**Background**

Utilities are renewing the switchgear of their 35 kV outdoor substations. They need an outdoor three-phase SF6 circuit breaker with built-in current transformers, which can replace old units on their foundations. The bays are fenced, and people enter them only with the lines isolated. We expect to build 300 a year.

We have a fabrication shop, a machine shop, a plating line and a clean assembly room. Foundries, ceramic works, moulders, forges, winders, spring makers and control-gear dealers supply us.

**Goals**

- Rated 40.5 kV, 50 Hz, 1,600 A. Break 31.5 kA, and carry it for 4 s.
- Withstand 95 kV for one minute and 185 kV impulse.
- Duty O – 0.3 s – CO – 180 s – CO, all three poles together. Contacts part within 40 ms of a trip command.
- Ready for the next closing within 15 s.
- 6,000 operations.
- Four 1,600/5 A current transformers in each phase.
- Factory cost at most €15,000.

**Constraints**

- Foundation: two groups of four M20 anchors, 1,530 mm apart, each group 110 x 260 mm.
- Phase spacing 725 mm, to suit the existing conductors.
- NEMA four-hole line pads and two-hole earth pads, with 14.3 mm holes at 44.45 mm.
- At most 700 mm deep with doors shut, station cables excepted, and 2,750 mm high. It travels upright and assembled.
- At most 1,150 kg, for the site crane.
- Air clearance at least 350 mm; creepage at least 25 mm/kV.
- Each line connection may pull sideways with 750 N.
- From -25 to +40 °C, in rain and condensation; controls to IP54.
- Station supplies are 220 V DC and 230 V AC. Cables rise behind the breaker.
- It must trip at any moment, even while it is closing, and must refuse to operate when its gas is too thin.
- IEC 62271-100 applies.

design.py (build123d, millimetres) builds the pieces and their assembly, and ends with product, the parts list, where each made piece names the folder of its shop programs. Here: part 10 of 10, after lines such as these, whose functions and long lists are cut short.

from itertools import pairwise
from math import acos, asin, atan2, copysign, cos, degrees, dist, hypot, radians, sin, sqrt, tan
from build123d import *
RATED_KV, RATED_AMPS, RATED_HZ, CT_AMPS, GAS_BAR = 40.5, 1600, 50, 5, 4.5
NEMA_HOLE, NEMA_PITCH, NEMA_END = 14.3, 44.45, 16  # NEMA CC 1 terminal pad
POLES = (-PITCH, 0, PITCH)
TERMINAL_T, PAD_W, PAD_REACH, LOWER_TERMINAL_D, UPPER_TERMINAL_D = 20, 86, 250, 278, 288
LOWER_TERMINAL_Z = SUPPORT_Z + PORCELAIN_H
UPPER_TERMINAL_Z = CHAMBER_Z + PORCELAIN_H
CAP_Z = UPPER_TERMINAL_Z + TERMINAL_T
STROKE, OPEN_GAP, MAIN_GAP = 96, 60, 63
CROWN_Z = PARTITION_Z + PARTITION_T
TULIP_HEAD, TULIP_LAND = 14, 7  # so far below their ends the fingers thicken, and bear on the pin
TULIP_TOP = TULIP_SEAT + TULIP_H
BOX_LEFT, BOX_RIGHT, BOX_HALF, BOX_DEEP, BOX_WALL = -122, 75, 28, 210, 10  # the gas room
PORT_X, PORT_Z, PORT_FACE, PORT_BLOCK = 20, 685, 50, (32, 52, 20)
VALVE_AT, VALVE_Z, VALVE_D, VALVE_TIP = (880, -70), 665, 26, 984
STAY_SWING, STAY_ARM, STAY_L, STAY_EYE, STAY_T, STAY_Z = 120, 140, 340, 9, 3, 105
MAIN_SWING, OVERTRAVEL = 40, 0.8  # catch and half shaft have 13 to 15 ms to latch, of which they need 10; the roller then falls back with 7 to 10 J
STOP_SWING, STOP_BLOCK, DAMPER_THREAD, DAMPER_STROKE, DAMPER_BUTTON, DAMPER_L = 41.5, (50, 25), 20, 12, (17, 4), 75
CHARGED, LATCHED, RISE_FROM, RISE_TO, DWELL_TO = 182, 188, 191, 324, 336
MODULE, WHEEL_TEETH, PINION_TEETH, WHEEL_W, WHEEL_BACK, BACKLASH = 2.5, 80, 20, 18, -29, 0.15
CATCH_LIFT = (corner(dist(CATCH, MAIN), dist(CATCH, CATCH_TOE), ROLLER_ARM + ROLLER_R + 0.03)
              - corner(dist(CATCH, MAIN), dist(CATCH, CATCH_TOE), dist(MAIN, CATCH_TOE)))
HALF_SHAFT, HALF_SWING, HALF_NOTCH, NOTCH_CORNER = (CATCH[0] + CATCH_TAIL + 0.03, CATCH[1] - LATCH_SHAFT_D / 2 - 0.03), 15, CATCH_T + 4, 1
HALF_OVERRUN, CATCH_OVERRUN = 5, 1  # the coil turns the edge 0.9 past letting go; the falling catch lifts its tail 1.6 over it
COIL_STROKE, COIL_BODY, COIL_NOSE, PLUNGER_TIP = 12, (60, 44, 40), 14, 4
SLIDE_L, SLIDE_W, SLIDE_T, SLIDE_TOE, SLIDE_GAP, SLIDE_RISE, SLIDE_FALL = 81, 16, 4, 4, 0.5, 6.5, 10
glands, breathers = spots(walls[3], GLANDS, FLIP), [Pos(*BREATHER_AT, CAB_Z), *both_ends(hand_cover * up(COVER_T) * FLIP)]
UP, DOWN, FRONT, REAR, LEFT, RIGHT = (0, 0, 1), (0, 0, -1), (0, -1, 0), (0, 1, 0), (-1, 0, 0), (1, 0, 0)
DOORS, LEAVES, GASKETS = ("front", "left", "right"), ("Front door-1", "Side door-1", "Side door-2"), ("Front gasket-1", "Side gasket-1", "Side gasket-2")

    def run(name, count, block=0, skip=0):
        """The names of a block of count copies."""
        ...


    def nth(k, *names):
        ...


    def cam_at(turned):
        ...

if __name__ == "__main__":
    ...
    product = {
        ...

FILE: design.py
        "couples": [{"follows": "motor", "drive": "charging", "ratio": -WHEEL_TEETH / PINION_TEETH, "between": ["Pinion-1", "Charging wheel-1"]}],
        "followers": [
            {"joint": "main shaft", "between": ["Cam roller-1", "Closing cam-1", *run("Catch plate", 2)], "toward": -1},
            {"joint": "pawl", "between": ["Drive pawl-1", "Charging wheel-1", "Pawl stop-1"], "toward": -1},
            {"joint": "closing latch", "between": ["Closing paddle-1", "Solenoid plunger-1"], "toward": -1},
            {"joint": "half shaft", "between": ["Trip paddle-1", "Solenoid plunger-2"], "pushed": True},
            {"joint": "interlock", "between": ["Interlock slide-1", "Trip paddle-1", "Closing paddle-1"], "toward": 1},
            {"joint": "counter", "between": ["Counter arm-1", "Charge dial-1"], "toward": 1},
            *[{"joint": f"{name} door switch", "between": [plunger, leaf], "toward": 1} for name, plunger, leaf in zip(DOORS, run("Limit plunger", 3, skip=1), LEAVES)],
            {"joint": "limit switch", "between": ["Limit plunger-1", "Switch cam-1"], "toward": -1},
            {"joint": "buffer", "between": ["Buffer rod-1", "Cheek axle-2"], "toward": 1},
            {"joint": "damper", "between": ["Damper rod-1", "Cheek axle-2"], "toward": -1},
            {"joint": "catch damper", "between": ["Catch damper rod-1", "Catch plate-2"], "toward": -1},
        ],
        "stops": [{"joint": "catch", "at": CATCH_LIFT + CATCH_OVERRUN, "between": ["Catch plate-2", "Catch damper body-1"]},
                  {"joint": "main shaft", "at": 0, "between": ["Roller cheek-1", "Buffer block-1"]},
                  {"joint": "main shaft", "at": STOP_SWING, "between": ["Roller cheek-1", "Stop block-1"]},
                  *[{"joint": "interlock", "at": end, "between": ["Interlock slide-1", screw]} for end, screw in zip((SLIDE_FALL, -SLIDE_RISE), run("Slide screw", 2))],
                  {"joint": "front door", "at": STAY_SWING, "between": ["Stay slider-1", "Stay rail-1"]}],
        "drives": [{"joint": "charging", "by": ["Motor case-1", "Motor shaft-1"], "rated": 375, "peak": 560, "speed": 18, "brake": True},
                   *[{"joint": name, "by": nth(k, "Solenoid", "Solenoid plunger"), "rated": 250, "peak": 250, "speed": 600} for k, name in enumerate(("closing coil", "trip coil"))]],
        "tools": [{"on": f"Arcing tulip-{k + 1}", "at": [x, 0, CROWN_Z + TULIP_TOP - TULIP_HEAD], "payload_kg": 0} for k, x in enumerate(POLES)],
        "show": [
            {"move": {"front lock": 90}, "seconds": 0.3}, {"move": {"front door": STAY_SWING}, "seconds": 0.8},
            # Charge the closing spring
            {"move": {"charging": CHARGED, "closing": 0}, "seconds": 1.4, "steady": True}, {"move": cam_at(LATCHED), "seconds": 0.2},
            # Close, and latch
            {"move": {"closing coil": COIL_STROKE}, "seconds": 0.2},
            *[{"move": cam_at(RISE_FROM + (RISE_TO - RISE_FROM) * k / 16), "seconds": 0.08, "steady": True} for k in range(17)],
            {"move": {"catch": CATCH_LIFT, "closing coil": 0}, "seconds": 0.2}, {"move": {"half shaft": HALF_SWING}, "seconds": 0.2},
            {"move": {**cam_at(360), "main shaft": MAIN_SWING}, "seconds": 0.04}, {"move": {"main shaft": MAIN_SWING}, "seconds": 0.6},
            # Trip
            {"move": {"trip coil": COIL_STROKE}, "seconds": 0.3}, {"move": {"catch": 0, "main shaft": 0}, "seconds": 0.04}, {"move": {"trip coil": 0, "half shaft": 0}, "seconds": 0.5},
        ],
        "spec": {"volts": 1000 * RATED_KV, "amps": RATED_AMPS, "hz": RATED_HZ, "ka": 31.5, "bil_kv": 185, "watts_lost": 730, "ip": "IP54",
                 "grams": 1000000,
                 "mates": [*[[f"{name} terminal-2", "NEMA pad 4", [0, NEMA_END + NEMA_PITCH / 2 - PAD_REACH, z + TERMINAL_T], UP]
                             for name, z in (("Lower", LOWER_TERMINAL_Z), ("Upper", UPPER_TERMINAL_Z))],
                           ["Earth bracket-2", "NEMA pad 2"], ["Front rail-1", "DIN rail"], ["Miniature breaker-1", "DIN foot"],
                           ["Cabinet back-1", "gland hole M25", list(glands[2].position), REAR]],
                 "loads": [*[{"in": name, "bar": GAS_BAR} for name in ("Porcelain-3", "Housing sleeve-2", "Crank box-2", "Green cap-1")],
                           {"on": "Upper terminal-2", "newtons": 750, "way": FRONT, "at": [0, -PAD_REACH, CAP_Z]}],  # line pull, IEC 62271-100
                 "hot": {"Heater-1": 70},
                 "flows": [{"of": "SF6 gas", "bar": GAS_BAR, "in": [VALVE_AT[0] + 30, VALVE_AT[1], VALVE_Z], "out": [x + PORT_X, BOX_HALF + 5, PORT_Z], "bore": 4} for x in POLES],
                 "work": [{"drive": "main shaft", "by": "spring", "out": "contacts B", "travel": STROKE}, {"drive": "closing", "by": "spring", "out": "main shaft", "travel": MAIN_SWING}],
                 },
    }
